# Hexacopter for viaduct inspection

**Who needs it, and why**
- A regional bridge-inspection team that builds and repairs its own equipment in a small workshop.
- Cracks and bearings under viaduct decks are now inspected from ropes or a lift. The team wants close photographs and a 3D scan from the air.

**What it must do**
- Photograph all round at level, and straight overhead.
- Scan all round in flight with an unobstructed view.
- Fly for 18 minutes.
- Lean on a flat concrete wall with 30 N without a propeller touching it.
- Land safely if one battery fails. Batteries are changed by hand, without tools.

**What it carries**
- Camera with lens, up to 1.7 kg; body 127 x 96 x 74 mm, 1/4-20 socket, ISO 518 shoe.
- Lidar, 85 mm across and 73.5 mm high, with four M3 holes on a 50 mm square.
- Laser altimeter, 57 x 30 x 50 mm.
- Computer, 117 x 112 x 51 mm.
- Wireless bridge, 160 x 80 x 30 mm.

**Limits**
- Take-off mass: 17 kg with the heaviest camera.
- Ready to fly: 2.0 m across, and 1.05 m high with the camera in any position.
- Packed for the van: 0.75 m across. Parts that come off with hand tools may travel separately.
- At least 100 mm between the lowest sensor and the ground, for gravel and grass.
- Dry weather, 0 to 40 °C, concrete dust.

**Volume and cost**
- 12 aircraft a year.
- At most 6,000 euros each for materials and bought parts, without batteries and the equipment carried.
- No money for tooling.

# The design

**What has to see, and from where**

The camera must look straight up, so nothing may stand above it. Hung below, it would look into plates and propellers. On a boom ahead of the rotors it would sit about 0.87 m from the centre. A 1.7 kg camera on a 1.2 kg gimbal then gives 2.5 kg m, and 4.1 kg of batteries would have to move 0.6 m aft to balance it. I put the gimbal on top, in the middle, and the lidar and altimeter below.

The lidar must see sideways, so the legs can't stay down. They swing out by 70 degrees in flight and end just above level.

**Rotors, span and energy**

I sum the aircraft to 14.7 kg with a 0.93 kg camera, or 15.5 kg with the heaviest. Hovering at 14.7 kg takes 24 N a rotor. A 533 mm propeller should give 50 N at 4,600 rpm, so six lift 300 N, 1.8 times the weight at the 17 kg limit.

A 610 mm propeller would hover on less power. It needs arms 77 mm longer and brings the span to about 1.97 m, just inside the limit, but the free arm grows from 366 to 443 mm and bends 1.8 times as far. I keep 533.

I estimate 0.7 N m a rotor in hover and 1.5 at full thrust. The motor is rated at 0.8 and peaks at 1.6 N m. At 130 rpm/V on 46 V it could run to 5,980 rpm, which leaves voltage in hand. Two 10 x 19 x 5 bearings carry each shaft. A 20 g blade pulls about 0.5 kN at full speed (0.020 kg x 0.11 m x 482² rad²/s²), so it turns on a 7 mm steel sleeve clamped between hub and cap, not on a screw thread.

Each rotor is canted 3 degrees, alternately. In hover this gives 24 N x sin 3° x 0.57 m = 0.7 N m of yaw, as much again as the motor's reaction.

I budget 2.0 kW, so 18 minutes take 600 Wh. Six packs of 22.8 V and 5.7 Ah hold 780 Wh. One large battery would be simpler, but its failure ends the flight. Three parallel strings of two leave two strings, each carrying 21 A of the 42 A for hovering. Each pack latches in a printed bay, and finger and thumb release it.

**Keeping the wall off the propellers**

A full ring round each rotor would run into its neighbour's: the propeller tips pass about 30 mm apart. An arc of 111 degrees on the outer side is enough. A flat wall across two neighbouring rotors meets their guards 30 degrees from the arms, well inside the arcs. The rails stand 20 mm clear of the tips. Two struts carry each guard from the plate under the motor pod, so guard and rotor move together when an arm bends.

**Folding through 0.75 m**

Detachable arms would mean six plugs and six joints to make up at every site. I hinge them 160 mm from the centre and fold them down. Full thrust puts 50 N x 0.418 m = 20.9 N m on a hinge. Thrust presses the arm socket against its milled block, so the lock only carries the arm's weight, about 60 N at its stud and 120 N in a firm landing. A printed quarter-turn knob does that: its lip of about 9 x 12 mm sees 1 MPa.

Two frame plates, 48 mm apart face to face, take the hinge moment as about 435 N in each. The packs fit between them. At two M3 screws a plate, that is 36 MPa of bearing pressure in 2 mm laminate.

**Where the money goes**

Carbon is the obvious material for plates and tubes. The cost limit sends me to phenolic laminate: it is cheap in sheet and tube, machines easily and doesn't screen the aerials. I pay in stiffness. A 28 x 1 mm arm tube sees 18.3 N m at its socket, or 33 MPa. With a modulus of about 7 GPa its tip rises 15 mm at full thrust, and it will swing at roughly 12 Hz. A carbon tube of the same size would fit the same sockets if flight tests demand it.

At 12 a year nothing earns a mould. Laminate plates, guard rails and struts are routed flat, and tubes are sawn and drilled. Hinges, leg joints and gimbal arms are milled from 6061 with corners that a cutter can reach; motor housings, pins and posts are turned. Pods, bays and mast feet are sintered in PA12, which allows closed shapes but needs metal where screws work hard. Each motor foot therefore tightens on steel limiters, and the screws that fix a guard to its pod enter metal threads. The leg brackets are bent from 3 mm 5052.

**Legs that lock themselves**

The leg is 455 mm long and splayed 23.5 degrees. That sets the skids 565 mm apart and the lidar 177 mm above the ground. I take twice the weight as a firm landing: at 15.5 kg, 152 N a leg, 27.6 N m at its pivot and 1.25 kN in the link. No hobby servo should hold that. With the leg down, the crank rests 4 degrees past dead centre and turns on its own stubs in the bracket, so the servo only moves the leg.

The left leg also lifts the bridge, about 1.5 N m when level. Through a 15.5 mm crank and a 27 mm horn that is at most 0.9 N m, within the servo's rated 1.1 even without the assisting spring.

**A camera that balances**

Three direct-drive motors turn pan, roll and tilt. Each gives 0.2 N m continuously, which holds 1.7 kg only 12 mm off its axis. Geared motors would hold more but add backlash. I keep direct drive and provide slots: 12 mm of travel at pan, roll and cradle height, and 16 mm for the camera along its lens. Tilt works through 120 degrees each way, with a hard stop at 125. The harness runs through hollow shafts, and a slip ring under the pan motor keeps it from winding up. Silicone dampers carry the gimbal, and six headed pins hold it if they tear.

**Wiring, assembly and service**

Two power wires and a signal lead run inside each arm to the central board, the power wires through a plug; loose loops in the body pay out as the arm folds. I build arms, pods and motors aside. The lower plate takes hinge blocks, board and leg brackets, then arms and bays, then the upper plate and locks. Sensors, legs, gimbal, masts, guards and propellers follow; packs go in last. Later, four screws free a bay, and it slides out to open the way to plugs and hinge pins.

**Check against the brief**

- Camera view: met, overhead and level all round. Guard rails enter a level picture from about 7 degrees below the horizon.
- Scan: missed. The altimeter hangs in front of the computer, where no leg stands, 106 mm out, and looks down past the edge of the cage ring at 88 mm. Below the lidar it would need a shield on four 6 mm posts, each hiding about 7 degrees, and its lead would cross the view. The cage ring still cuts the view off from about 20 degrees upward, so the lidar must hang lower. The 100 mm to the ground leave it 77 mm to drop; how far it must go, and whether its own plug at the back is in the way from about 13 degrees upward, has to be worked out from its vertical field.
- 18 minutes: to be tested; the budget uses 77% of the stored energy with the light camera, and about 83% with the heaviest.
- Wall contact: to be tested. To push with 30 N the aircraft leans about 12 degrees, so the upper rails touch first. The rotors lean inward with their arms, so the struts' ends turn by only about 7 degrees before the lower rails touch too. At blade height that takes about 9 mm of the 20 mm gap.
- Battery failure: to be tested; each remaining string must give 21 A, or 23 A with the heaviest camera, and the packs have to be rated for it. Tool-free change: met.
- Equipment: each unit has its own mounting, but balance with a 1.7 kg camera isn't shown. I have to work it out from that camera's centre of mass, and lengthen the 16 mm slot if it stays more than 12 mm off the tilt axis.
- Mass: met by sum, 15.5 kg with the heaviest camera. Wiring may add a few hundred grams, so I'll weigh the first aircraft.
- Span: met, 1.74 m. Height: met, 0.87 m level and about 0.92 m at full roll.
- Packed width: met, about 0.60 m, with guards and legs off, masts down and blades folded inward. Removing guards and legs is the price of this hinge.
- Ground clearance: met as modelled, 177 mm under the lidar. The bridge's aerials hang lower, to about 33 mm, and may touch grass, so the bridge must move up its leg.
- Dry weather and dust: to be tested. A plain 6800 bearing is open, so I order it with shields, as 6800ZZ; the pods are open to cooling air.
- 0 to 40 °C: not shown. The packs' capacity at 0 °C and the heat of motors and electronics at 40 °C have to be measured.
- Cost: not costed; the parts list must be priced against the 6,000 euros before release. Phenolic laminate, flat plates, printed nylon and bought motors serve it; no piece needs a mould.

Three spots worry me. Where the aerial holder's screw enters the arm, the tube's tension side sees 22 MPa, which may triple at the edge of a hole. So the hole lies on the side of the tube, where bending leaves about 2 MPa. The leg's upper bolt hole is worse: 55 MPa in a firm landing may triple there, beyond what I trust the laminate to bear. The leg is therefore a 25 x 1 mm tube of 6061-T6, which yields at no less than 240 MPa against 3 x 55 = 165 MPa. It weighs some 40 g more than laminate, and the bridge's range beside metal has to be tested. The link pins bend at about 260 MPa in the same landing, above the yield of soft 303, so they are turned from cold-drawn bar. The model that follows doesn't have the lidar's lower place or the bridge's higher place yet, and it can't be released until they are in it. All three spots need a load test before the first flight.

design.py (build123d, millimetres) builds the pieces and their assembly, and ends with product, the parts list, where each made piece names the folder of its shop programs. Part 1 of 4:

FILE: design.py
"""Hexacopter for inspecting viaducts: folding arms with rotor guards, retracting legs, a camera gimbal on top and a lidar below.

x points to the aircraft's right, y to its nose. Arms are counted from the right one.
"""

import math
from collections import defaultdict

from build123d import *


# Centre frame
PLATE = 2
LOWER_Z = 478  # underside of the lower plate
BAY_H = 48
UPPER_Z = LOWER_Z + PLATE + BAY_H
DECK_Z = UPPER_Z + PLATE
ARMS = range(0, 360, 60)
BAYS = range(30, 360, 60)
WELL_D, GROMMET_HOLE = 28, 30  # cable way down the middle, in the board and in the plates
BAY_IN, BAY_OUT, BAY_W, BAY_WALL = 76, 186, 78, 1.6
BAY_BOSSES = [(150, -43), (150, 43)]
PACK_IN, PACK_CAP, PACK_OUT, PACK_W, PACK_H = 84, 188, 212, 74, 44
LATCH_ROOT, LATCH_X, LATCH_END, LATCH_W, LATCH_T, LATCH_ROOM, BARB = 150, 179, 202, 16, 3, 5, 1.8  # in each side of a pack
SOCKET_IN, SOCKET_HALF, SOCKET_H, BLADE_Y, DATA_PINS = 51, 9, 12, 4, (-2.5, 0, 2.5)  # pack socket on the power board

# Arm hinge and lock
HINGE_R, HINGE_Z, DIHEDRAL, FOLD = 160, 490, 7, 90
PIN_D, PIN_GRIP, PIN_FLOAT = 5, 44, 0.5  # the float takes up the scatter of what a pin grips
BLOCK_BACK, BLOCK_STOP, BLOCK_NOSE = -25, -12, 6  # from the pin
BLOCK_TOP_Y, BLOCK_FOOT_Y = 16.5, 9
BLOCK_WAY_Y, BLOCK_SILL, CHEEK_WINDOW = 17, 7, [(-19, 1), (-8, 1), (-2, 11), (-9, 25), (-19, 25)]
TUBE_D, ARM_WALL, TUBE_Z, TUBE_START, ARM_WAY_D = 28, 1, 22, 4, 18
SOCKET_W, SOCKET_D, SOCKET_TOP, SOCKET_END, LUG_R, LUG_GAP, LUG_ROOT = 35, 31, 40, 52, 7, 21, 6
RELIEF_X, RELIEF_Z, RELIEF_L, RELIEF_W, RELIEF_DEPTH = -2, 24, 28, 8, 6.5  # in each side of an arm socket
STUD_X, STUD_Z, STUD_SEAT, CROSS_BOLT_X = -1, 33, 3.97, 36
LOCK_R, LOCK_TURN, LOCK_FLOOR, LOCK_SPRING_Z = 140, 90, 7.4, 6.2
LOCK_LUG_R, LOCK_LUG = 6.4, (105, 165)  # an arc under the knob
DETENT_R, DETENT_ANGLE, DETENT_D, DETENT_LIFT, DETENT_HOLE = 5.9, -45, 3, 0.5, 2.3  # a ball under the knob

# Pod, motor and propeller
ARM_L, CANT = 418, 3
POD_D, POD_LOW, POD_TOP, POD_WALL, POD_DECK = 72, -12, 13, 2.5, 3
POD_SEAT, POD_END, POD_SLEEVE_D, POD_BOLT_X = -42, -72, 34, -57.5
POD_CLAMPS = [(-64, -18.6), (-51, -18.6)]
POD_BOSS_R, POD_BOSS_D, ESC_D, ESC_Z, ESC_SCREW_Y = 30.5, 8, 65, -8, 29
LIMITER_D, LIMITER_FLANGE, INSERT_D, CLINCH_D = 5, 1, 4, 4.2
VENT_R, VENT_IN, VENT_OUT, SPOKE_W, FOOT_R = 23, 15, 30, 8, 17  # air ways and screws in the motor's foot
BEARING_ID, BEARING_OD, BEARING_W = 10, 19, 5  # 6800
BEARING_SEAT = BEARING_OD - 0.01
STATOR_BORE, PRESS = 24, 0.03
SHIM, CLIP_T = 0.5, 1  # the shim is picked to take up the end play
MOTOR_D, MOTOR_PILOT, MOTOR_FLANGE, MOTOR_STACK_Z, MOTOR_TUBE = 66, 2, 5, 11, 24
STACK_H = 10
RING_Z, BELL_Z, BELL_WEB, BELL_SEAT = 6, 25, 28, 35
HUB_SCREW_X, PIVOT_X, HUB_W, HUB_BAR, CAP_T = 9.5, 22, 18, 6, 3
ROOT_W, ROOT_T, BLADE_FOLD = 16, 5, 90
SLEEVE_D, WASHER_T, WAVE_T = 7, 0.5, 0.6  # blade pivot
HUB_H = HUB_BAR + ROOT_T + 2 * WASHER_T + WAVE_T
PROP_D, PROP_PITCH = 533, 178
BLADE_ROWS = [(46, 20, 9, 4.4), (60, 36, 12, 4.2), (78, 52, 15, 4), (105, 47, 16, 3.6), (145, 39, 15, 3), (190, 31, 13, 2.4), (235, 23, 10, 1.8), (258, 17, 6, 1.4), (PROP_D / 2, 9, 1, 1)]  # radius, chord, lead, thickness
ROTOR_POSE = [50, 52, 74, 90, 50, 170]
RED_ARMS = (60, 120)

# Rotor guard
GUARD_R, GUARD_H, RAIL_W, POST_D = 291, 100, 9, 8
POST_ANGLES = [3.5, 16.5, 36, 55.5]
STRUT_ANGLE, STRUT_T, EAR_R = POST_ANGLES[2], 6, 47

# Masts and aerials
MAST_ARMS, MAST_X, MAST_Z, MAST_FOLD = (0, 180, 240), 40, 52, 90
MAST_FOOT_SCREWS, MAST_FOOT_T = [(16.5, 0), (23.5, 0)], 8.5
KNUCKLE_D, KNUCKLE_H, MAST_SEAT, MAST_D, MAST_TOP, PUCK_Z = 9, 70, 5, 5, 137, 133
AERIAL_ARMS, AERIAL_X, AERIAL_Y, AERIAL_TOP = (0, 180), 180, 22, -22
KEY_HOLE, KEY_BOSS = 2.3, 3.5  # a screw's tip in a hole of the tube places a collar

# Landing gear
LEG_L, SPLAY, RETRACT, LEG_X, PAD_D = 455, 23.5, 70, 101, 26
LEG_Z = PAD_D / 2 + LEG_L * math.cos(math.radians(SPLAY))
LEG_D, TUBE_WALL, LEG_SLEEVE_D, LEG_NECK_D, LEG_SEAT, LEG_SLEEVE, LEG_BOLT = 25, 1, 31, 28, 14, 62, 56
SKID_D, SKID_L, PAD_L, TEE_SEAT, TEE_SCREW, TEE_NUT_Y, TEE_BOLT, TEE_BOSS = 18, 544, 30, 13, (20.5, 40), 4, 25, 17
HORN, LINK_L, LINK_W, LINK_T, PAST_CENTRE = 27, 45, 10, 5.8, 4  # with the leg down the crank locks past dead centre
CRANK = HORN * math.sin(math.radians(RETRACT / 2))
CRANK_Z = HORN * math.cos(math.radians(RETRACT / 2))
LINK_TILT = math.degrees(math.asin(CRANK * math.sin(math.radians(PAST_CENTRE)) / LINK_L))
CRANK_X = CRANK + LINK_L * math.cos(math.radians(LINK_TILT)) - CRANK * math.cos(math.radians(PAST_CENTRE))
CRANK_FLOOR = LINK_W / 2 + (CRANK + LINK_W / 2) * math.tan(math.radians(PAST_CENTRE - LINK_TILT)) + 0.01
CRANK_W, FORK_W, FORK_SLOT = 36.8, 20, 6
STUB_D, STUB_L, STUB_HEAD, CROSS_PIN_Y, SERVO_GAP = 6, 18.5, 4.8, 14, 14.5
SPLINE_D, SPLINE_ROOT, SPLINE_TEETH, SPLINE_PLAY, SPLINE_L = 5.9, 5.3, 25, 0.1, 3.3  # standard servo
BRACKET_T, BRACKET_BEND, BRACKET_IN, BRACKET_OUT, BRACKET_LOW = 3, 4, -14, 66.5, -7
BRACKET_TOP = LOWER_Z - LEG_Z
BRACKET_BOLTS = [(-7, 0), (17, 0)]
SERVO_HOLES = [(x, y) for x in (-34.85, 14.65) for y in (-5, 5)]  # standard servo, 49.5 x 10
CONVERTER_X, CONVERTER_Z, CONVERTER_SCREW = 43, 1, 12
ANCHOR, SPRING_Y, COLLAR_Z, COLLAR_SCREW_X = (31, 30), 29, -222, 20
SPRING_D, SPRING_WIRE, SPRING_FREE = 6, 0.8, 143
BRIDGE_Z, BRIDGE_X, SADDLE_Z, SADDLE_SCREW_Y = -260, -17, (-195, -325), 22

# Below the body
TRAY_POST, TRAY_Z, COMPUTER_Z, RING_PLATE_Z = 38, 428, 368, 256
CAGE_POST, COMPUTER_SCREW_X = 57, 47.5
DAMPER_H, LIDAR_DAMPER_R = 20, 72
LIDAR_PLATE_Z = RING_PLATE_Z + PLATE + DAMPER_H
LIDAR_Z, LIDAR_D, LIDAR_H, LIDAR_SCREW = 251, 85, 73.5, 25
LIDAR_SOCKET, LIDAR_PLUG_D, LIDAR_PLUG_L = Rot(0, 0, 240) * Pos(LIDAR_D / 2 + 12, 0, -8), 13, 26
ALTIMETER_Y, ALTIMETER_SCREW = 106, 20  # far enough out to look down past the cage ring
BOX_SCREW_X, BOARD_D, BOARD_GAP, BOARD_T, PLUG_R, PLUG_H, PLUG_PINS = 34, 134, 6, 1.6, 50, 20, (-2.5, 2.5)
BOARD_Z = LOWER_Z + PLATE + BOARD_GAP
CONTACT_Z = BOARD_GAP + BOARD_T + SOCKET_H / 2
LAMP_Y, RECEIVER_Y, REGULATOR_Y, SERVO_SUPPLY_X = -144, -40, 44, -48
OUTLETS, OUTLET_R, SIGNAL_R, SIGNAL_Y, CONTROL_Y, PACK_PIN_R, PACK_PIN_D = (90, 150, 210, 330), 27, 37, 3.4, -22, 61, 2.6  # on the power board
ESC_SIGNAL, PHASE_R, PHASE_Y, WIRE_HOLE = -20, 24, (-7, 0, 7), 1.8  # on a speed controller
ESC_WIRES = [(-24, -4.5), (-24, 4.5)] + [(PHASE_R, y) for y in PHASE_Y]
GRIP_L, ARM_LEAD_D, ARM_SIGNAL_D, ARM_LEAD_Z = 5, 2.8, 1.6, 3  # the leads where they enter a pod
HARNESS_R, MOTOR_PLUG_R, MOTOR_LEAD_R, MOTOR_LEAD_ANGLE, MOTOR_LEAD_D, CHANNEL_W = 8, 9.6, 16.2, 315, 3.8, 6  # on a joint driver

# Above the body
AUTOPILOT_Y, IMU_Y, IMU_X, IMU_BOLTS = 42, 112, 22, [(-47, 0), (47, 0)]
PEDESTAL_R, PEDESTAL_D, PEDESTAL_Z, GIMBAL_DAMPER_R = 86, 188, 582, 82
GIMBAL_PLATE_Z = PEDESTAL_Z + PLATE + DAMPER_H
CATCH_D, CATCH_HOLE, CATCH_HEAD, CATCH_L = 6, 9, 2, DAMPER_H + PLATE + 3

# Gimbal
PAN_POSE, AXES_Z, BASE_H = -10, 797, 24
HEAD_Y, YOKE_X, PAN_FOOT_T, PAN_TOE, PAN_CLAMP_Y, PAN_SLIT, PAN_SLIT_END = 24, 7, 10, 25, 20.5, 3, -20
PAN_SLIDE, ROLL_SLIDE, HEIGHT_SLIDE, BAR_SLIDE, SLOT_W = (-6, 6), (-3, 9), (-6, 6), 14, 3.5  # slots in which the gimbal is balanced
PAN_Z = GIMBAL_PLATE_Z + PLATE + BASE_H
JOINT_D, JOINT_L, JOINT_PILOT, JOINT_FLANGE, JOINT_STACK_Z, JOINT_TUBE, CAN_WEB = 50, 26, 1.5, 4, 7, 18, 20
HEAD_D, HEAD_T, POCKET_D, DRIVER_Z, WELL_Z, COVER_T = 52, 12, 38, -7.5, -10.5, 4.5
SLIP_D, SLIP_TOP, SLIP_LOW, SLIP_NOSE, SLIP_WAY_X = 12.4, -20, -36, -2, 13  # slip ring under the pan motor
DOWEL_SEAT, DOWEL_FIT, DOWEL_IN = 2.98, 3.02, 5  # pressed, sliding
JOINT_SCREW_R, CAN_SCREW_R, DRIVER_SCREW_R, DRIVER_T = 22.3, 12.5, 16, 1
ARM_W, ARM_HOLLOW, BAR_T, BEAM_Y, BEAM_H, STEM_W, NECK = 30, 12, 8, -90, 42, 26, 58
ROLL_Y = BEAM_Y - BAR_T - JOINT_L
LAP_SCREWS, LAP_DOWELS, ROLL_WAY, TILT_WAY = [39, 51], [(45, -9), (45, 9)], 32, 40
CRADLE_W, CRADLE_FLOOR, CRADLE_TOP, CRADLE_BASE_T = 152, -38, 67, 8
TILT_X = -CRADLE_W / 2 - BAR_T - JOINT_L
IDLER_X, IDLER_T, IDLER_FLOAT, STEM_SCREW_Z, STEM_DOWEL_Z = 98, 10, 0.5, 9.5, 4.5
TILT_HOLLOW, IDLER_HOLLOW = (BEAM_Y + 15, -32), (BEAM_Y + 15, -15)
STOP_ANGLE, STOP_R, STOP_D, STOP_SEAT, STOP_L = 125, 12, 4, 3.98, 12  # a pin in the tilt stub ends the tilt each way
STOP_LUG_H, STOP_LUG_HALF, STOP_LUG_BORE = 6, 10.5, 21  # on the idler arm
CRADLE_SCREWS, CRADLE_DOWELS, CAMERA_X, CAMERA_Y, LENS_X = [-20, 2], [-14, -4], 6, -15, -16
TRIPOD_X, BALANCE = CAMERA_X + LENS_X, (-12, 4)  # the camera slides so far, to balance tilt for its lens
CASE_X, CASE_Y, CASE_SCREW_X, CASE_H = 44, -1, 14, 25
SENSOR_X, STEP_DOWN_X, USB_Y, USB_Z, USB_L = -37, -63, -18, 9, 20  # under the cradle
PI_HOLES = [(x, y) for x in (-39, 19) for y in (-24.5, 24.5)]  # Raspberry Pi, 58 x 49

X, Y, Z = Vector(1, 0, 0), Vector(0, 1, 0), Vector(0, 0, 1)
LOW = (Align.CENTER, Align.CENTER, Align.MIN)
PITCH = {2: 0.4, 2.5: 0.45, 3: 0.5, 4: 0.7, 6.35: 1.27}
CLEAR = {2: 2.4, 2.5: 2.9, 3: 3.4, 4: 4.5}
LEAD, PILOT_D, POST_THREAD = 0.3, BEARING_ID + 0.1, (3, 8)


def sin(angle):
    return math.sin(math.radians(angle))


def cos(angle):
    return math.cos(math.radians(angle))


def polar(radius, angle):
    return radius * cos(angle), radius * sin(angle)


def circle_of(radius, angles):
    return [polar(radius, angle) for angle in angles]


def corners(half):
    return [(half, half), (-half, half), (-half, -half), (half, -half)]


def turn(point, angle):
    return point[0] * cos(angle) - point[1] * sin(angle), point[0] * sin(angle) + point[1] * cos(angle)


def at_z(points, z):
    return [(x, y, z) for x, y in points]


def tangent(point, centre, radius, side):
    """Where a line from point touches a circle."""
    dx, dy = point[0] - centre[0], point[1] - centre[1]
    x, y = polar(radius, math.degrees(math.atan2(dy, dx) + side * math.acos(radius / math.hypot(dx, dy))))
    return centre[0] + x, centre[1] + y


def facing(point, way):
    return Plane(point, z_dir=way).location


CROSS, DIAGONALS, THIRDS = (0, 90, 180, 270), (45, 135, 225, 315), (0, 120, 240)
POD_BOSSES = circle_of(POD_BOSS_R, (STRUT_ANGLE, -STRUT_ANGLE, 180 - STRUT_ANGLE, 180 + STRUT_ANGLE))
JOINT_SCREWS, CAN_SCREWS = circle_of(JOINT_SCREW_R, THIRDS), circle_of(CAN_SCREW_R, DIAGONALS)
DRIVER_SCREWS, COVER_SCREWS = circle_of(DRIVER_SCREW_R, (45, 225)), circle_of(JOINT_SCREW_R, (90, 270))
MOTOR_LEAD = polar(MOTOR_LEAD_R, MOTOR_LEAD_ANGLE)
PACK_PINS = [turn((PACK_PIN_R, y), bay) for bay in BAYS for y in (BLADE_Y, -BLADE_Y)]
BLOCK_X = LOCK_R - HINGE_R
HORN_EYE = polar(HORN, 90 - RETRACT / 2 - SPLAY)
MAST_HINGE = Pos(MAST_X, 0, MAST_Z) * Rot(0, DIHEDRAL, 0)
SPRING_TOP = Vector(ANCHOR[0], 0, ANCHOR[1])
SPRING_FOOT = (Rot(0, -SPLAY, 0) * Pos(COLLAR_SCREW_X, 0, COLLAR_Z)).position
SPRING_HOOK = 2 + SPRING_WIRE / 2  # half the peg and half the wire
SPRING_L = (SPRING_TOP - SPRING_FOOT).length - 2 * SPRING_HOOK


# Features


def boss(points, way, d, length, mode=Mode.ADD):
    with Locations(*[facing(point, way) for point in points]):
        Cylinder(d / 2, length, align=LOW, mode=mode)


def drill(points, way, d, depth):
    boss(points, way, d, depth, Mode.SUBTRACT)


def seat(points, way, d, depth, lead=LEAD):
    """A bore that fits, with a lead-in."""
    drill(points, way, d, depth)
    with Locations(*[facing(point, way) for point in points]):
        Cone(d / 2 + lead, d / 2, lead, align=LOW, mode=Mode.SUBTRACT)


def tap(points, way, d, depth):
    """A blind thread, with the tap drill's run-out under it."""
    drill(points, way, d, depth)
    drill(points, way, d - PITCH[d], depth + 3 * PITCH[d])


def block(x, y, z, radius=0, about=Axis.Z, mode=Mode.ADD):
    """A box between two sizes on each axis, with its edges along one axis rounded."""
    box = Solid.make_box(x[1] - x[0], y[1] - y[0], z[1] - z[0], Plane((x[0], y[0], z[0])))
    add(box.fillet(radius, box.edges().filter_by(about)) if radius else box, mode=mode)


def spin(profile, mode=Mode.ADD):
    """A profile of (radius, z), revolved about Z."""
    with BuildSketch(Plane.XZ) as section:
        Polygon(*profile, align=None)
    revolve(section.sketch, Axis.Z, mode=mode)


def holes(points, d):
    with Locations(*points):
        Circle(d / 2, mode=Mode.SUBTRACT)


def tube(d, bore, length):
    with BuildPart() as part:
        with BuildSketch():
            Circle(d / 2)
            Circle(bore / 2, mode=Mode.SUBTRACT)
        extrude(amount=length)
    return part.part


def post(d, length):
    """A round spacer, tapped M3 in both ends."""
    with BuildPart() as part:
        Cylinder(d / 2, length, align=LOW)
        chamfer(part.edges().filter_by(GeomType.CIRCLE), 0.3)
        tap([(0, 0, 0)], Z, *POST_THREAD)
        tap([(0, 0, length)], -Z, *POST_THREAD)
    return part.part


# Centre frame


def frame_outline(arm_edge, arm_half, tongue):
    sector = [(arm_edge, -arm_half), (arm_edge, arm_half), turn((tongue, -BAY_W / 2 - 2), 30), turn((tongue, BAY_W / 2 + 2), 30)]
    return [turn(point, arm) for arm in ARMS for point in sector]


def make_lower_plate():
    fold_stop = HINGE_R + (TUBE_Z - SOCKET_D / 2) / cos(DIHEDRAL) + (HINGE_Z - LOWER_Z - PLATE) * sin(DIHEDRAL) / cos(DIHEDRAL) - 0.05
    with BuildPart() as plate:
        with BuildSketch() as outline:
            Polygon(*frame_outline(fold_stop, 26, 180), align=None)
            fillet(outline.vertices(), 8)
            holes([(0, 0)], GROMMET_HOLE)
            with PolarLocations(112, len(BAYS), BAYS[0]):
                RectangleRounded(54, 52, 8, mode=Mode.SUBTRACT)
            with PolarLocations(160, len(BAYS), BAYS[0]):
                RectangleRounded(22, 52, 8, mode=Mode.SUBTRACT)
            holes([turn((LOCK_R, y), arm) for arm in ARMS for y in (-BLOCK_FOOT_Y, BLOCK_FOOT_Y)], CLEAR[3])
            holes([turn(point, bay) for bay in BAYS for point in BAY_BOSSES], CLEAR[3])
            holes([(side * (LEG_X + x), y) for side in (-1, 1) for x, y in BRACKET_BOLTS], CLEAR[3])
            holes(corners(TRAY_POST), CLEAR[3])
        extrude(amount=PLATE)
    return plate.part


def make_upper_plate():
    with BuildPart() as plate:
        with BuildSketch() as outline:
            Polygon(*frame_outline(HINGE_R + BLOCK_STOP - 0.4, 25, 174), align=None)
            fillet(outline.vertices(), 6)
            holes([(0, 0)], GROMMET_HOLE)
            with PolarLocations(114, len(BAYS), BAYS[0]):
                RectangleRounded(50, 62, 8, mode=Mode.SUBTRACT)  # air for the packs
            for bay in BAYS:
                with Locations(Rot(0, 0, bay) * Pos(152, 0)):
                    SlotOverall(48, 14, rotation=90, mode=Mode.SUBTRACT)
            for arm in ARMS:
                with Locations(Rot(0, 0, arm) * Pos(LOCK_R, 0)):  # the lock's lug runs here
                    SlotArc(Edge.make_circle(LOCK_LUG_R, start_angle=LOCK_LUG[0] + 2, end_angle=LOCK_LUG[1] + LOCK_TURN - 2), 4, mode=Mode.SUBTRACT)
            holes(circle_of(LOCK_R, ARMS), 5.1)
            holes([turn((LOCK_R + x, y), arm) for arm in ARMS for x, y in circle_of(DETENT_R, (DETENT_ANGLE, DETENT_ANGLE + LOCK_TURN))], DETENT_HOLE)
            holes([turn((LOCK_R, y), arm) for arm in ARMS for y in (-BLOCK_TOP_Y, BLOCK_TOP_Y)], CLEAR[3])
            holes([turn(point, bay) for bay in BAYS for point in BAY_BOSSES], CLEAR[3])
            holes(circle_of(PEDESTAL_R, ARMS) + [(x, IMU_Y + y) for x, y in IMU_BOLTS], CLEAR[3])
        extrude(amount=PLATE)
    return plate.part


def make_battery_bay():
    """Carries no wire: four screws free it, and it slides out to open the way to plugs, fuses and hinge pins."""
    half, inner, middle = BAY_W / 2, BAY_W / 2 - BAY_WALL, BAY_H / 2
    with BuildPart() as bay:
        block((BAY_IN, BAY_OUT), (-half, half), (0, BAY_H), 3, Axis.X)
        boss(at_z(BAY_BOSSES, 0), Z, 9, BAY_H)
        block((BAY_IN + 2, BAY_OUT), (-inner, inner), (BAY_WALL, BAY_H - BAY_WALL), 1.5, Axis.X, Mode.SUBTRACT)
        for y in (-26, 24):  # the pack stops on these ribs
            block((BAY_IN + 2, PACK_IN), (y, y + 2), (BAY_WALL, BAY_H - BAY_WALL))
        block((86, 176), (-33, 33), (0, BAY_H), 8, mode=Mode.SUBTRACT)  # cooling windows
        for y in (-22, 13):
            block((BAY_IN, BAY_IN + 2), (y, y + 9), (7, BAY_H - 7), 4, Axis.X, Mode.SUBTRACT)
        block((86, 142), (-half, half), (8, BAY_H - 8), 8, Axis.Y, Mode.SUBTRACT)
        drill(at_z(BAY_BOSSES, 0), Z, 2.3, 10)
        drill(at_z(BAY_BOSSES, BAY_H), -Z, 2.3, 10)
        block((BAY_IN, BAY_IN + 2), (-SOCKET_HALF - 0.4, SOCKET_HALF + 0.4), (CONTACT_Z - SOCKET_H / 2 - 0.4, CONTACT_Z + SOCKET_H / 2 + 0.4), mode=Mode.SUBTRACT)
        block((LATCH_X - 8, LATCH_X + 0.4), (-half, half), (middle - 7, middle + 7), mode=Mode.SUBTRACT)  # for the pack's barbs
    return bay.part


def make_battery_pack():
    """One hand pinches the two buttons, with about 9 N over 3.5, and draws the pack out by them."""
    half, top, middle = PACK_W / 2, BAY_WALL + PACK_H, BAY_H / 2
    back, low = half - LATCH_T, middle - LATCH_W / 2
    arm = [(LATCH_ROOT, back), (LATCH_END, back), (LATCH_END, half + 6.5), (LATCH_END - 3, half + 6.5), (LATCH_END - 5, half + 5.5), (PACK_CAP + 2, half + 5.5), (PACK_CAP, half), (LATCH_ROOT, half)]
    barb = [(LATCH_X - 7, half), (LATCH_X, half), (LATCH_X, half + BARB), (LATCH_X - 1.2, half + BARB)]
    with BuildPart() as pack:
        block((PACK_CAP, PACK_OUT), (-half - 4, half + 4), (BAY_WALL - 1, top + 1), 4, Axis.X)
        chamfer(pack.faces().sort_by(Axis.X)[-1].edges(), 2.5)
        block((PACK_IN, PACK_CAP), (-half, half), (BAY_WALL, top), 3, Axis.X)
        for side in (-1, 1):
            block((LATCH_ROOT, LATCH_END + 1), sorted((side * (back - LATCH_ROOM), side * (half + 4))), (low - 1, low + LATCH_W + 1), mode=Mode.SUBTRACT)
            for outline, width in ((arm, LATCH_W), (barb, 12)):
                with BuildSketch(Plane.XY.offset(middle)):
                    Polygon(*[(x, side * y) for x, y in outline][::side], align=None)
                extrude(amount=width / 2, both=True)
        for y in (-BLADE_Y, BLADE_Y):
            block((PACK_IN, PACK_IN + 9), (y - 0.75, y + 0.75), (CONTACT_Z - 4.2, CONTACT_Z + 4.2), mode=Mode.SUBTRACT)
        drill([(PACK_IN, 0, CONTACT_Z + z) for z in DATA_PINS], X, 1, 7)
        for y in range(-24, 8, 8):  # charge lamps
            block((PACK_OUT - 0.8, PACK_OUT), (y - 2.5, y + 2.5), (middle - 5, middle + 5), 1.5, Axis.X, Mode.SUBTRACT)
        drill([(PACK_OUT, 21, middle)], -X, 14, 1.2)
        boss([(PACK_OUT - 1.2, 21, middle)], X, 11, 1.2)  # power button
    return pack.part


def make_pack_socket():
    """Lies on the power board: two blades for the current, three pins for the pack's data."""
    with BuildPart() as socket:
        block((SOCKET_IN, PACK_IN), (-SOCKET_HALF, SOCKET_HALF), (CONTACT_Z - SOCKET_H / 2, CONTACT_Z + SOCKET_H / 2), 1, Axis.X)
        for y in (-BLADE_Y, BLADE_Y):
            block((PACK_IN, PACK_IN + 8), (y - 0.75, y + 0.75), (CONTACT_Z - 4, CONTACT_Z + 4))
            boss([(PACK_PIN_R, y, CONTACT_Z - SOCKET_H / 2)], -Z, PACK_PIN_D - 0.2, BOARD_T + 1.4)
        boss([(PACK_IN, 0, CONTACT_Z + z) for z in DATA_PINS], X, 1, 6)
    return socket.part


def make_power_board():
    with BuildPart() as board:
        with BuildSketch():
            Circle(BOARD_D / 2)
            holes([(0, 0)], WELL_D)
            holes(corners(TRAY_POST), 3.2)
            holes(PACK_PINS, PACK_PIN_D)
            holes([turn((PLUG_R + pin, 0), arm) for arm in ARMS for pin in PLUG_PINS] + [turn((OUTLET_R, pin), angle) for angle in OUTLETS for pin in PLUG_PINS], WIRE_HOLE)
        extrude(amount=BOARD_T)
    return board.part


def make_board_spacer():
    return tube(6, CLEAR[3], BOARD_GAP)


def make_power_plug():
    """An XT30 socket with its plug in."""
    with BuildPart() as plug:
        with BuildSketch():
            SlotOverall(10.2, 5.2)
            with Locations((-2.55, 0)):
                Rectangle(5.1, 5.2)
        extrude(amount=PLUG_H)
        for y in (-2.6, 2.3):
            block((-4, 2), (y, y + 0.3), (12, 18), mode=Mode.SUBTRACT)
    return plug.part


# Arm hinge and lock


def make_hinge_block():
    low, half = LOWER_Z + PLATE - HINGE_Z, PIN_GRIP / 2
    top, fork = low + BAY_H, SOCKET_W / 2 + 0.2
    with BuildPart() as hinge:
        with BuildSketch(Plane.XZ):
            Polygon((BLOCK_BACK, low), (BLOCK_NOSE, low), (BLOCK_NOSE, 8), (BLOCK_STOP + 3, top), (BLOCK_BACK, top), align=None)
        extrude(amount=half, both=True)
        block((BLOCK_STOP, BLOCK_NOSE), (-fork, fork), (low, top), mode=Mode.SUBTRACT)
        block((BLOCK_BACK, BLOCK_STOP), (-BLOCK_WAY_Y, BLOCK_WAY_Y), (low + BLOCK_SILL, top - 9), 8, Axis.X, Mode.SUBTRACT)  # cable window
        with BuildSketch(Plane.XZ) as window:
            Polygon(*CHEEK_WINDOW, align=None)
            fillet(window.vertices(), 4.5)
        extrude(amount=half, both=True, mode=Mode.SUBTRACT)
        seat([(0, -half, 0)], Y, PIN_D, PIN_GRIP)
        drill([(BLOCK_X, 0, top)], -Z, 4, 10)
        tap([(BLOCK_X, y, top) for y in (-BLOCK_TOP_Y, BLOCK_TOP_Y)], -Z, 3, 8)
        drill([(BLOCK_X, y, low) for y in (-BLOCK_FOOT_Y, BLOCK_FOOT_Y)], Z, 3, BLOCK_SILL + 1)
    return hinge.part


def make_arm_socket():
    """Its back leans by the dihedral, and lies on the hinge block under thrust."""
    heel, crown = [((BLOCK_STOP + z * sin(DIHEDRAL)) / cos(DIHEDRAL), z) for z in (8, SOCKET_TOP)]
    pad = [(-6, SOCKET_TOP), (6, SOCKET_TOP)]
    with BuildPart() as socket:
        with BuildSketch(Plane.XZ):
            Circle(LUG_R)
            Polygon((LUG_R, 0), (LUG_R, SOCKET_TOP), crown, heel, tangent(heel, (0, 0), LUG_R, 1), align=None)
        extrude(amount=SOCKET_W / 2, both=True)
        with BuildSketch(Plane.YZ.offset(LUG_R)):
            with Locations((0, TUBE_Z)):
                Circle(SOCKET_D / 2)
            Polygon(pad[1], pad[0], tangent(pad[0], (0, TUBE_Z), SOCKET_D / 2, 1), tangent(pad[1], (0, TUBE_Z), SOCKET_D / 2, -1), align=None)
        extrude(amount=SOCKET_END - LUG_R)
        block((BLOCK_STOP, LUG_R), (-LUG_GAP / 2, LUG_GAP / 2), (-LUG_R, LUG_ROOT), mode=Mode.SUBTRACT)  # two lugs, close to the block's cheeks
        with BuildSketch(Plane.XZ.offset(-SOCKET_W / 2), Plane.XZ.offset(SOCKET_W / 2 - RELIEF_DEPTH)):
            with Locations((RELIEF_X, RELIEF_Z)):
                SlotOverall(RELIEF_L, RELIEF_W, rotation=90)
        extrude(amount=RELIEF_DEPTH, mode=Mode.SUBTRACT)
        seat([(SOCKET_END, 0, TUBE_Z)], -X, TUBE_D + 0.1, SOCKET_END - TUBE_START, 0.5)
        drill([(SOCKET_END, 0, TUBE_Z)], -X, ARM_WAY_D, SOCKET_END + 15)
        seat([(0, -SOCKET_W / 2, 0)], Y, PIN_D, SOCKET_W)
        drill([(CROSS_BOLT_X, -SOCKET_W / 2, TUBE_Z)], Y, 3.2, SOCKET_W)
        seat([(STUD_X, 0, SOCKET_TOP)], -Z, STUD_SEAT, SOCKET_TOP - STUD_Z + 4)
        drill(at_z(MAST_FOOT_SCREWS, SOCKET_TOP), -Z, 3, 6)
    return socket.part


def clevis_pin(grip):
    """With a groove for an E-clip, DIN 6799 4."""
    r, groove = PIN_D / 2 - 0.02, grip + PIN_FLOAT
    end = groove + 2.5
    with BuildPart() as pin:
        spin([(0, -1.5), (3.7, -1.5), (4, -1.2), (4, 0), (r, 0), (r, groove), (2, groove), (2, groove + 0.75), (r, groove + 0.75), (r, end - 0.5), (r - 0.5, end), (0, end)])
    return pin.part


def make_hinge_pin():
    return clevis_pin(PIN_GRIP)


def make_lock_knob():
    """Its lip turns in front of the stud on the arm socket, and holds the arm against its stop. Shut or open, its ball rests in a hole of the plate."""
    lip = HINGE_R - LOCK_R + (STUD_X + 2 - (DECK_Z + 2 - HINGE_Z) * sin(DIHEDRAL)) / cos(DIHEDRAL)
    with BuildPart() as knob:
        with BuildSketch(Plane.XY.offset(2)) as plan:
            Circle(8.5)
            Polygon(tangent((25, -6), (0, 0), 8.5, -1), (25, -6), (25, 6), tangent((25, 6), (0, 0), 8.5, 1), align=None)
            fillet(plan.vertices().group_by(Axis.X)[-1], 3)
        extrude(amount=14)
        fillet(knob.faces().sort_by(Axis.Z)[-1].edges(), 1.5)
        boss([(0, 0, 0)], Z, 17, 2)
        with BuildSketch():  # the lug that ends its turn
            SlotArc(Edge.make_circle(LOCK_LUG_R, start_angle=LOCK_LUG[0], end_angle=LOCK_LUG[1]), 3.4)
        extrude(amount=-1.7)
        spin([(11, 2), (lip, 2), (lip, LOCK_FLOOR), (11, LOCK_FLOOR)], Mode.SUBTRACT)
        with BuildSketch(Plane.XY.offset(2)):  # the ramp that draws the stud in
            Polygon((12, -9), (lip + 1, -9), (lip - 0.3, -2.5), (12, -2.5), align=None)
        extrude(amount=LOCK_FLOOR - 2, mode=Mode.SUBTRACT)
        drill([(0, 0, 0)], Z, 5.3, LOCK_SPRING_Z)
        drill([(*polar(DETENT_R, DETENT_ANGLE), 0)], Z, DETENT_D - 0.05, DETENT_D - DETENT_LIFT)
        drill([(0, 0, LOCK_SPRING_Z)], Z, 9.8, 10)
        drill([(x, -8, 16.4) for x in (11, 15, 19)], Y, 2.4, 16)  # grip
    return knob.part


def arm_tube(hand):
    across = Vector(*polar(1, 90 + hand * CANT))  # the pod's bolt sets the rotor's cant
    with BuildPart() as arm:
        add(tube(TUBE_D, TUBE_D - 2 * ARM_WALL, ARM_L + POD_SEAT - TUBE_START))
        drill([(0, -TUBE_D / 2, CROSS_BOLT_X - TUBE_START)], Y, 3.2, TUBE_D)
        drill([(ARM_L + POD_BOLT_X - TUBE_START) * Z - TUBE_D * across], across, 3.2, 2 * TUBE_D)
        drill([(0, -TUBE_D / 2, AERIAL_X - TUBE_START)], Y, KEY_HOLE, TUBE_D / 2)  # places the aerial holder; on the side, where bending hardly stretches the tube
    return arm.part


def make_arm_tube_cw():
    return arm_tube(-1)


def make_arm_tube_ccw():
    return arm_tube(1)


# Pod


def make_pod():
    r, height = POD_D / 2, POD_TOP - POD_LOW
    with BuildPart() as pod:
        with BuildSketch(Plane.YZ.offset(-27)):
            Ellipse(20, 10.5)
        with BuildSketch(Plane.YZ.offset(POD_SEAT - 3)):
            Circle(POD_SLEEVE_D / 2)
        loft()
        boss([(POD_SEAT - 3, 0, 0)], -X, POD_SLEEVE_D, POD_SEAT - 3 - POD_END)
        boss([(POD_BOLT_X, -POD_SLEEVE_D / 2 - 0.5, 0)], Y, 8, POD_SLEEVE_D + 1)
        drill([(POD_BOLT_X, -POD_SLEEVE_D, 0)], Y, 3.2, 2 * POD_SLEEVE_D)
        block((POD_END + 2, POD_SEAT - 3), (-8, 8), (-22, -12), 3, Axis.Y)
        spin([(0, POD_LOW), (r, POD_LOW), (r, POD_TOP - 2.5), (r - 0.7, POD_TOP - 0.7), (r - 2.5, POD_TOP), (0, POD_TOP)])
        block((r - 2, r + 0.5), (-8, 8), (-9, 9), 3, Axis.X)  # seat of the lens
        drill([(0, 0, POD_LOW)], -Z, POD_D + 0.8, 8)
        drill([(0, 0, POD_LOW)], Z, POD_D - 2 * POD_WALL, height - POD_DECK)
        boss(at_z(POD_BOSSES, POD_LOW), Z, POD_BOSS_D, height - POD_DECK)
        esc_screws = [(0, y, ESC_Z + BOARD_T) for y in (-ESC_SCREW_Y, ESC_SCREW_Y)]
        boss(esc_screws, Z, 5.5, POD_TOP - POD_DECK - ESC_Z - BOARD_T)
        drill(esc_screws, Z, 1.7, 7)
        drill(at_z(POD_BOSSES, POD_LOW), Z, INSERT_D, 8)
        seat([(POD_END, 0, 0)], X, TUBE_D + 0.1, POD_SEAT - POD_END, 0.7)
        drill([(POD_SEAT, 0, 0)], X, ARM_WAY_D, 14)
        block((POD_END, POD_SEAT - 1), (-0.6, 0.6), (-26, -10), mode=Mode.SUBTRACT)
        drill([(x, -8, z) for x, z in POD_CLAMPS], Y, 3.2, 8)
        drill([(x, 0, z) for x, z in POD_CLAMPS], Y, 2.3, 8)
        seat([(0, 0, POD_TOP)], -Z, STATOR_BORE + 0.3, POD_DECK, 0.5)
        drill(at_z(circle_of(FOOT_R, DIAGONALS), POD_TOP), -Z, LIMITER_D - PRESS, POD_DECK)
        for x in (-VENT_R, VENT_R):
            block((x - 4, x + 4), (-9, 9), (POD_TOP - POD_DECK, POD_TOP), 3.5, mode=Mode.SUBTRACT)
        block((r - 4, r + 1), (-4.7, 4.7), (-5.7, 5.7), 1.5, Axis.X, Mode.SUBTRACT)
    return pod.part


def make_compression_limiter():
    """The motor's screw tightens on this; the nylon deck lies between its flange and the motor."""
    with BuildPart() as limiter:
        spin([(1.6, -LIMITER_FLANGE), (4.5, -LIMITER_FLANGE), (4.5, 0), (LIMITER_D / 2, 0), (LIMITER_D / 2, POD_DECK - LEAD), (LIMITER_D / 2 - LEAD, POD_DECK), (1.6, POD_DECK)])
    return limiter.part


def make_pod_lens():
    with BuildPart() as lens:
        block((-6.5, 6.5), (-7.5, 7.5), (0, 1.5), 2.5)
        block((-4.5, 4.5), (-5.5, 5.5), (-2.5, 0), 1.5)
    return lens.part


def make_pod_plate():
    """Closes the pod and carries the guard."""
    ears = circle_of(EAR_R, (-STRUT_ANGLE, STRUT_ANGLE))
    rim = circle_of(EAR_R + 9, (-STRUT_ANGLE, STRUT_ANGLE))
    with BuildPart() as plate:
        with BuildSketch() as outline:
            Circle(POD_D / 2)
            Polygon(tangent(rim[0], (0, 0), POD_D / 2, -1), *rim, tangent(rim[1], (0, 0), POD_D / 2, 1), align=None)
            fillet(outline.vertices().group_by(Axis.X)[-1], 5)
            holes(POD_BOSSES, CLEAR[3])
            holes(ears, CLINCH_D)
            with GridLocations(1, 8, 1, 5):
                SlotOverall(38, 5.5, mode=Mode.SUBTRACT)  # cooling air
        extrude(amount=PLATE)
    return plate.part


def make_speed_controller():
    with BuildPart() as board:
        with BuildSketch():
            Circle(ESC_D / 2)
            holes(POD_BOSSES, POD_BOSS_D + 1)
            holes([(0, -ESC_SCREW_Y), (0, ESC_SCREW_Y)], 2.4)
            holes(ESC_WIRES, WIRE_HOLE)
        extrude(amount=BOARD_T)
    return board.part


# Brushless motors


def bearing_tube(flange_d, flange, pilot_d, pilot, stack_z, top):
    """Profile of a motor's fixed half: pilot, flange, stator seat and two bearing seats."""
    f, p, s, b = flange_d / 2, pilot_d / 2, STATOR_BORE / 2 - 0.025, BEARING_SEAT / 2
    outside = [(p - 0.3, -pilot), (p, 0.3 - pilot), (p, 0), (f, 0), (f, flange - 0.4), (f - 0.4, flange), (14, flange), (14, stack_z), (s, stack_z), (s, top - 0.4), (s - 0.4, top)]
    inside = [(b + 0.3, top), (b, top - 0.3), (b, top - BEARING_W), (b - 1, top - BEARING_W), (b - 1, BEARING_W - pilot), (b, BEARING_W - pilot), (b, 0.3 - pilot), (b + 0.3, -pilot)]
    return outside + inside


def hollow_shaft(end, pilot, collar, web, top, stock):
    """Circlip groove, bearing journal, collar, and the seat that is pressed into the rotor; stock is left for grinding."""
    r, root, groove = BEARING_ID / 2 + stock, BEARING_ID / 2 - 0.2, -pilot - SHIM
    with BuildPart() as shaft:
        spin([(3, end), (r - 0.3, end), (r, end + 0.3), (r, groove - 1.1), (root, groove - 1.1), (root, groove), (r, groove), (r, collar), (6.25, collar), (6.25, web), (r + PRESS / 2, web), (r + PRESS / 2, top - 0.4), (r - 0.4, top), (3, top)])
    return shaft.part


def stator(d, slots, z, coil_w, overhang):
    coil_in = d / 2 * 0.72
    with BuildPart() as wound:
        with BuildSketch(Plane.XY.offset(z)):
            Circle(coil_in - 0.5)
            with PolarLocations((coil_in + d / 2) / 2 - 1, slots):
                Rectangle(d / 2 - coil_in, 2)
            with PolarLocations(d / 2 - 0.8, slots):
                Rectangle(1.2, math.pi * d / slots - 1.8)
        extrude(amount=STACK_H)
        seat([(0, 0, z)], Z, STATOR_BORE, STACK_H)
        with BuildSketch(Plane.YZ.offset(coil_in)):
            with Locations((0, z + STACK_H / 2)):
                RectangleRounded(coil_w, STACK_H + 2 * overhang, coil_w / 3)
        coil = extrude(amount=d / 2 - 1.6 - coil_in, mode=Mode.PRIVATE)
        with PolarLocations(0, slots):
            add(coil)
    return wound.part


def magnet_ring(d, wall, low, high, bore, poles, stack_z):
    with BuildPart() as ring:
        with BuildSketch(Plane.XY.offset(stack_z - 0.5)):
            with PolarLocations((bore + d - wall) / 4, poles):
                Rectangle((d - wall - bore) / 2, 0.75 * math.pi * bore / poles)
        extrude(amount=STACK_H + 1)
        spin([(d / 2 - wall, low), (d / 2, low), (d / 2, high - LEAD), (d / 2 - LEAD, high), (d / 2 - wall + LEAD, high), (d / 2 - wall, high - LEAD)])
    return ring.part


def make_motor_base():
    with BuildPart() as base:
        spin(bearing_tube(MOTOR_D - 2, MOTOR_FLANGE, STATOR_BORE, MOTOR_PILOT, MOTOR_STACK_Z, MOTOR_TUBE))
        with BuildSketch() as air_ways:
            Circle(VENT_OUT)
            Circle(VENT_IN, mode=Mode.SUBTRACT)
            with PolarLocations(VENT_R, len(DIAGONALS), DIAGONALS[0]):
                Rectangle(VENT_OUT, SPOKE_W, mode=Mode.SUBTRACT)
            fillet(air_ways.vertices(), 4.5)
        extrude(amount=MOTOR_FLANGE, mode=Mode.SUBTRACT)
        drill(at_z(circle_of(FOOT_R, DIAGONALS), 0), Z, 3, MOTOR_FLANGE)
    return base.part


def bearing_spacer(pilot, top):
    """Between the inner rings, so that the shaft is pressed in past the balls."""
    return tube(12, BEARING_ID + 0.2, top + pilot - 2 * BEARING_W)


def make_motor_spacer():
    return bearing_spacer(MOTOR_PILOT, MOTOR_TUBE)


def make_motor_stator():
    return stator(60, 24, MOTOR_STACK_Z, 5, 3)


def make_motor_magnets():
    return magnet_ring(MOTOR_D, 1.2, RING_Z, BELL_Z, 60.6, 28, MOTOR_STACK_Z)


def make_motor_bell():
    r, spigot, web_top = MOTOR_D / 2, MOTOR_D / 2 - 1.225, BELL_WEB + 2.5
    with BuildPart() as bell:
        spin([(5, BELL_WEB + LEAD), (5 + LEAD, BELL_WEB), (30, BELL_WEB), (30, BELL_Z - 2.5), (spigot - 0.3, BELL_Z - 2.5), (spigot, BELL_Z - 2.2), (spigot, BELL_Z), (r, BELL_Z), (r, web_top - 1.5), (r - 1.5, web_top), (14, web_top), (14, BELL_SEAT - 0.5), (13.5, BELL_SEAT), (5, BELL_SEAT)])
        with BuildSketch(Plane.XY.offset(BELL_WEB)):
            with PolarLocations(22.5, 6, 30):
                SlotOverall(18, 10, rotation=90)
        extrude(amount=2.5, mode=Mode.SUBTRACT)
        drill([(x, 0, BELL_SEAT) for x in (-HUB_SCREW_X, HUB_SCREW_X)], -Z, 3, BELL_SEAT - BELL_WEB)
    return bell.part


def make_motor_shaft(stock=0):
    return hollow_shaft(-5, MOTOR_PILOT, MOTOR_TUBE, BELL_WEB, BELL_SEAT + 2, stock)


# Propeller


def make_propeller_hub():
    """The blades fold until their shanks meet the block in the middle."""
    with BuildPart() as hub:
        with BuildSketch():
            SlotCenterToCenter(2 * PIVOT_X, HUB_W)
        extrude(amount=HUB_BAR)
        block((ROOT_W / 2 + 0.1 - PIVOT_X, PIVOT_X - ROOT_W / 2 - 0.1), (-HUB_W / 2, HUB_W / 2), (HUB_BAR, HUB_H))
        seat([(0, 0, 0)], Z, PILOT_D, HUB_H)
        drill([(x, 0, 0) for x in (-HUB_SCREW_X, HUB_SCREW_X)], Z, CLEAR[3], HUB_H)
        drill([(x, 0, 0) for x in (-PIVOT_X, PIVOT_X)], Z, 4, HUB_BAR)
    return hub.part


def make_blade_sleeve():
    """Clamped between hub and cap; the blade turns on it."""
    return tube(SLEEVE_D, 4.1, HUB_H - HUB_BAR)


def make_hub_cap():
    with BuildPart() as cap:
        with BuildSketch():
            SlotCenterToCenter(2 * PIVOT_X, HUB_W - 2)
            holes([(0, 0)], 9)
            holes([(-HUB_SCREW_X, 0), (HUB_SCREW_X, 0)], CLEAR[3])
            holes([(-PIVOT_X, 0), (PIVOT_X, 0)], 4.2)
        extrude(amount=CAP_T)
    return cap.part


def blade(hand):
    """Along x from its pivot; hand 1 turns anticlockwise."""
    foil = [(0, 0), (0.08, 0.42), (0.3, 0.62), (0.65, 0.45), (0.93, 0.12), (1, 0), (0.93, -0.1), (0.65, -0.15), (0.3, -0.3), (0.08, -0.3)]
    rows = [(PIVOT_X + 11, 13, 6.5, 3.4, 0)] + [(*row, min(math.degrees(math.atan(PROP_PITCH / (2 * math.pi * row[0]))), 0.9 * (row[0] - 38))) for row in BLADE_ROWS]
    with BuildPart() as part:
        for radius, chord, lead, thick, twist in rows:
            with BuildSketch(Plane.YZ.offset(radius - PIVOT_X)):
                with BuildLine():
                    points = [turn((lead - along * chord, rise * thick), twist) for along, rise in foil]
                    Spline([(hand * y, z + ROOT_T / 2) for y, z in points], periodic=True)
                make_face()
        loft(ruled=True)
        with BuildSketch():
            with Locations((5, 0)):
                SlotCenterToCenter(10, ROOT_W)
            holes([(0, 0)], SLEEVE_D + 0.1)
        extrude(amount=ROOT_T)
    return part.part


def make_blade_cw():
    return blade(-1)


def make_blade_ccw():
    return blade(1)


# Rotor guard


def make_guard_rail():
    """Half an arc; its square end lies in the clip."""
    with BuildPart() as rail:
        with BuildSketch():
            SlotArc(Edge.make_circle(GUARD_R, start_angle=0, end_angle=POST_ANGLES[-1]), RAIL_W)
            with Locations((GUARD_R, 0.2)):
                Rectangle(2 * RAIL_W, RAIL_W, align=(Align.CENTER, Align.MAX), mode=Mode.SUBTRACT)
            holes(circle_of(GUARD_R, POST_ANGLES), CLEAR[3])
        extrude(amount=PLATE)
    return rail.part


def make_guard_clip():
    with BuildPart() as clip:
        block((-8, 8), (-12.5, 12.5), (-3.5, PLATE + 3.5), 3, Axis.Y)
        chamfer(clip.edges().group_by(Axis.Y)[0] + clip.edges().group_by(Axis.Y)[-1], 1.2)
        block((-RAIL_W / 2 - 0.5, RAIL_W / 2 + 0.2), (-12.5, 12.5), (-0.05, PLATE + 0.05), mode=Mode.SUBTRACT)
    return clip.part


def make_guard_post():
    return post(POST_D, GUARD_H)


def make_strut_post():
    """Of metal: it carries the upper rail's load into the strut."""
    return post(POST_D, GUARD_H)


def make_guard_strut():
    """Widest at the pod plate's ear, where a knock bends it most."""
    edge = [(POD_BOSS_R - 4.5, 4), (EAR_R, 6), (GUARD_R + 4, 4)]
    with BuildPart() as strut:
        with BuildSketch() as outline:
            Polygon(*[(x, -y) for x, y in edge], *edge[::-1], align=None)
            fillet(outline.vertices(), 3)
            holes([(POD_BOSS_R, 0), (EAR_R, 0), (GUARD_R, 0)], CLEAR[3])
        extrude(amount=STRUT_T)
    return strut.part

# Masts and aerials


def make_mast_foot():
    """The back wall holds the mast upright; folded, it lies on the floor."""
    r = KNUCKLE_D / 2
    with BuildPart() as foot:
        with Locations(MAST_HINGE):
            block((-7, 7), (-r - 2.5, r + 3), (-14, 7), 3, Axis.X)
            block((-r, r), (-r - 0.05, r + 3), (-r - 0.05, 7), mode=Mode.SUBTRACT)
            drill([(-7, 0, 0)], X, 3.2, 14)
        block((0, 60), (-10, 10), (SOCKET_TOP - 10, SOCKET_TOP), mode=Mode.SUBTRACT)
        block((13, MAST_X - r - 1.5), (-6, 6), (SOCKET_TOP, SOCKET_TOP + MAST_FOOT_T), 2.5)
        drill(at_z(MAST_FOOT_SCREWS, SOCKET_TOP), Z, CLEAR[3], MAST_FOOT_T)
    return foot.part


def make_mast_knuckle():
    r = KNUCKLE_D / 2
    with BuildPart() as knuckle:
        block((-r, r), (-r, r), (0, 12))
        boss([(-r, 0, 0)], X, KNUCKLE_D, KNUCKLE_D)
        spin([(0, 12), (r - 0.7, 12), (r - 0.7, 40), (r + 0.3, 44), (r + 0.3, KNUCKLE_H - 8), (r - 0.7, KNUCKLE_H), (0, KNUCKLE_H)])
        drill([(-r, 0, 0)], X, 3.2, KNUCKLE_D)
        drill([(0, 0, MAST_SEAT)], Z, MAST_D + 0.2, KNUCKLE_H)
        drill([(0, 0, 0)], Z, 2.6, MAST_SEAT)  # lets powder and air out
    return knuckle.part


def make_mast_rod():
    with BuildPart() as rod:
        Cylinder(MAST_D / 2, MAST_TOP - MAST_SEAT, align=LOW)
    return rod.part


def make_satellite_antenna():
    with BuildPart() as puck:
        with BuildSketch(Plane.XZ):
            with BuildLine():
                Polyline((0, 13), (0, MAST_TOP - PUCK_Z), (2.55, MAST_TOP - PUCK_Z), (2.55, -4), (5, -4), (7, 0), (26, 0))
                ThreePointArc((26, 0), (31, 4.5), (27, 9.5))
                RadiusArc((27, 9.5), (0, 13), -110)
            make_face()
        revolve(axis=Axis.Z)
    return puck.part


def make_aerial_holder():
    """Round the arm tube, which runs along x."""
    with BuildPart() as holder:
        boss([(-9, 0, 0)], X, TUBE_D + 5, 18)
        block((-9, 9), (10, AERIAL_Y + 6.5), (AERIAL_TOP - 12, 6), 4, Axis.X)
        with BuildSketch(Plane.XZ.offset(-12)):
            Polygon((9, -5), (9, -30), (14, -16), (26, -10), (26, -5), align=None)
        extrude(amount=-4)
        boss([(0, -TUBE_D / 2, 0)], -Y, 7, KEY_BOSS)
        seat([(-9, 0, 0)], X, TUBE_D + 0.2, 40, 0.7)
        drill([(0, 0, 0)], -Y, 1.7, TUBE_D)
        block((-7.1, 7.1), (AERIAL_Y - 4.1, AERIAL_Y + 4.1), (AERIAL_TOP - 12, AERIAL_TOP), 3, mode=Mode.SUBTRACT)
        drill([(0, AERIAL_Y, AERIAL_TOP)], Z, 4, 30)
    return holder.part


def make_aerial():
    with BuildPart() as aerial:
        block((-7, 7), (-4, 4), (-76, 0), 3)
        fillet(aerial.faces().sort_by(Axis.Z)[0].edges(), 1.5)
    return aerial.part


# Landing gear; sizes run from the leg's pivot, x outward


def make_leg_bracket():
    """Both cheeks are alike: one takes servo and converter, the other the spring."""
    half = PIN_GRIP / 2
    cheek = [(0, 0, PIN_D), (CRANK_X, CRANK_Z, STUB_D), (*ANCHOR, 3.1)] + [(CONVERTER_X + x, CONVERTER_Z, CLEAR[3]) for x in (-CONVERTER_SCREW, CONVERTER_SCREW)] + [(CRANK_X + x, CRANK_Z + z, 3) for x, z in SERVO_HOLES]
    with BuildPart() as bracket:
        with BuildSketch(Plane.YZ.offset(BRACKET_IN)):
            with Locations((0, BRACKET_TOP - 50)):
                RectangleRounded(PIN_GRIP, 100, BRACKET_BEND + BRACKET_T)
                RectangleRounded(PIN_GRIP - 2 * BRACKET_T, 100 - 2 * BRACKET_T, BRACKET_BEND, mode=Mode.SUBTRACT)
        extrude(amount=BRACKET_OUT - BRACKET_IN)
        block((BRACKET_IN, BRACKET_OUT), (-half, half), (BRACKET_LOW, BRACKET_TOP + 10), 8, Axis.Y, Mode.INTERSECT)
        for x, z, d in cheek:
            drill([(x, -half, z)], Y, d, PIN_GRIP)
        drill(at_z(BRACKET_BOLTS + [(LOCK_R - LEG_X, y) for y in (-BLOCK_FOOT_Y, BLOCK_FOOT_Y)], BRACKET_TOP), -Z, CLEAR[3], BRACKET_T)
    return bracket.part


def make_leg_socket():
    """The leg runs down z; the link lies in the fork of its horn."""
    r, half, rim = LEG_SLEEVE_D / 2, PIN_GRIP / 2 - BRACKET_T - 0.3, 5.5
    left, right = (-r, -8), (r, -8)
    with BuildPart() as socket:
        with BuildSketch(Plane.XZ):
            Circle(8)
            Polygon(left, (-r, -11), (r, -11), right, tangent(right, (0, 0), 8, 1), tangent(left, (0, 0), 8, -1), align=None)
        extrude(amount=half, both=True)
        with BuildSketch(Plane.XZ):
            Polygon(left, (-r, -11), (r, -11), tangent((r, -11), HORN_EYE, rim, 1), HORN_EYE, tangent(polar(8, 115), HORN_EYE, rim, -1), polar(8, 115), (0, 0), align=None)
            with Locations(HORN_EYE):
                Circle(rim)
        extrude(amount=FORK_W / 2, both=True)
        block((r, HORN + rim), (-FORK_SLOT / 2, FORK_SLOT / 2), (-11, HORN), mode=Mode.SUBTRACT)
        boss([(0, 0, -11)], -Z, LEG_NECK_D, LEG_SLEEVE - 11)
        seat([(0, 0, -LEG_SLEEVE)], Z, LEG_D + 0.1, LEG_SLEEVE - LEG_SEAT, 0.5)
        seat([(0, -half, 0)], Y, PIN_D, 2 * half)
        seat([(HORN_EYE[0], -FORK_W / 2, HORN_EYE[1])], Y, PIN_D, FORK_W)
        drill([(-r, 0, -LEG_BOLT)], X, 3.2, LEG_SLEEVE_D)
    return socket.part


def make_crank():
    """A yoke on two stubs, which take the landing load into the cheeks. With the leg down, the link lies on the floor of its slot."""
    r, toe = LINK_W / 2, (12, -11)
    with BuildPart() as crank:
        with BuildSketch(Plane.XZ):
            with Locations((CRANK / 2, 0)):
                SlotCenterToCenter(CRANK, LINK_W)
            Polygon((-r, 0), (-r, toe[1]), toe, tangent(toe, (CRANK, 0), r, 1), (CRANK, 0), align=None)
        extrude(amount=FORK_W / 2, both=True)
        boss([(0, -CRANK_W / 2, 0)], Y, LINK_W, CRANK_W)
        block((-r, CRANK + r), (-FORK_SLOT / 2, FORK_SLOT / 2), (-CRANK_FLOOR, r), mode=Mode.SUBTRACT)
        for way in (Y, -Y):
            seat([-CRANK_W / 2 * way], way, STUB_D, CRANK_W / 2)
        seat([(CRANK, -FORK_W / 2, 0)], Y, PIN_D, FORK_W)
        drill([(0, y, r) for y in (-CROSS_PIN_Y, CROSS_PIN_Y)], -Z, 2, LINK_W)
    return crank.part


def servo_spline(play=0):
    return [polar(((SPLINE_ROOT if k % 2 else SPLINE_D) + play) / 2, 180 * k / SPLINE_TEETH) for k in range(2 * SPLINE_TEETH)]


def crank_stub(head):
    """Turns in a cheek, and is pinned in the crank."""
    r = STUB_D / 2 - 0.02
    spin([(0, -STUB_L), (r - 0.5, -STUB_L), (r, 0.5 - STUB_L), (r, PIN_FLOAT / 2), (5, PIN_FLOAT / 2), (5, head - LEAD), (5 - LEAD, head), (0, head)])
    drill([(0, -STUB_D, CROSS_PIN_Y - PIN_GRIP / 2)], Y, 2, 2 * STUB_D)


def make_idle_stub():
    with BuildPart() as stub:
        crank_stub(1.5)
    return stub.part


def make_drive_stub():
    """Its head takes the servo's 25-tooth spline, which carries torque only."""
    r, floor = SPLINE_ROOT / 2, STUB_HEAD - SPLINE_L - 0.4
    with BuildPart() as stub:
        crank_stub(STUB_HEAD)
        spin([(0, STUB_HEAD), (r, STUB_HEAD), (r, floor), (0, floor - 0.36 * r)], Mode.SUBTRACT)
        with BuildSketch(Plane.XY.offset(STUB_HEAD)):
            Polygon(*servo_spline(SPLINE_PLAY), align=None)
        extrude(amount=-SPLINE_L, mode=Mode.SUBTRACT)
    return stub.part


def make_link():
    with BuildPart() as link:
        with BuildSketch():
            with Locations((LINK_L / 2, 0)):
                SlotCenterToCenter(LINK_L, LINK_W)
        extrude(amount=LINK_T)
        seat([(0, 0, LINK_T), (LINK_L, 0, LINK_T)], -Z, PIN_D, LINK_T)
    return link.part


def make_link_pin():
    return clevis_pin(FORK_W)


def make_servo_mount():
    """Between the servo's ears and the cheek."""
    with BuildPart() as mount:
        block((-39, 19), (-12, 12), (0, SERVO_GAP), 3)
        block((-30.7, 10.5), (-10.4, 10.4), (0, SERVO_GAP - 2), 1, mode=Mode.SUBTRACT)
        drill([(0, 0, 0)], Z, 12, SERVO_GAP)
        drill(at_z(SERVO_HOLES, 0), Z, CLEAR[3], SERVO_GAP)
    return mount.part


def make_servo_case():
    """Standard size: the ears' underside on z = 0, the output on the z axis."""
    with BuildPart() as case:
        block((-30.3, 10.1), (-10, 10), (-26.7, 10), 1)
        block((-37.35, 17.15), (-10, 10), (0, 2.5), 1.6)
        boss([(0, 0, 10)], Z, 13, 1.6)
        boss([(-8, 0, 10)], Z, 10, 1.6)
        drill([(0, 0, 11.6)], -Z, 6.3, 2)
        drill(at_z(SERVO_HOLES, 0), Z, 4.4, 2.5)
    return case.part


def make_servo_output():
    with BuildPart() as output:
        boss([(0, 0, 9.6)], Z, 6, 2.4)
        with BuildSketch(Plane.XY.offset(12)):
            Polygon(*servo_spline(), align=None)
        extrude(amount=3.4)
        drill([(0, 0, 15.4)], -Z, 3, 4.8)
    return output.part


def make_leg_tube():
    with BuildPart() as leg:
        add(tube(LEG_D, LEG_D - 2 * TUBE_WALL, LEG_L - LEG_SEAT - TEE_SEAT))
        drill([(-LEG_D / 2, 0, LEG_L - TEE_SEAT - LEG_BOLT)], X, 3.2, LEG_D)
        drill([(0, -LEG_D / 2, TEE_BOLT - TEE_SEAT)], Y, 3.2, LEG_D)
        drill([(0, -LEG_D / 2, LEG_L - TEE_SEAT + COLLAR_Z)], Y, KEY_HOLE, LEG_D)
    return leg.part


def make_skid_tube():
    return tube(SKID_D, SKID_D - 2 * TUBE_WALL, SKID_L)
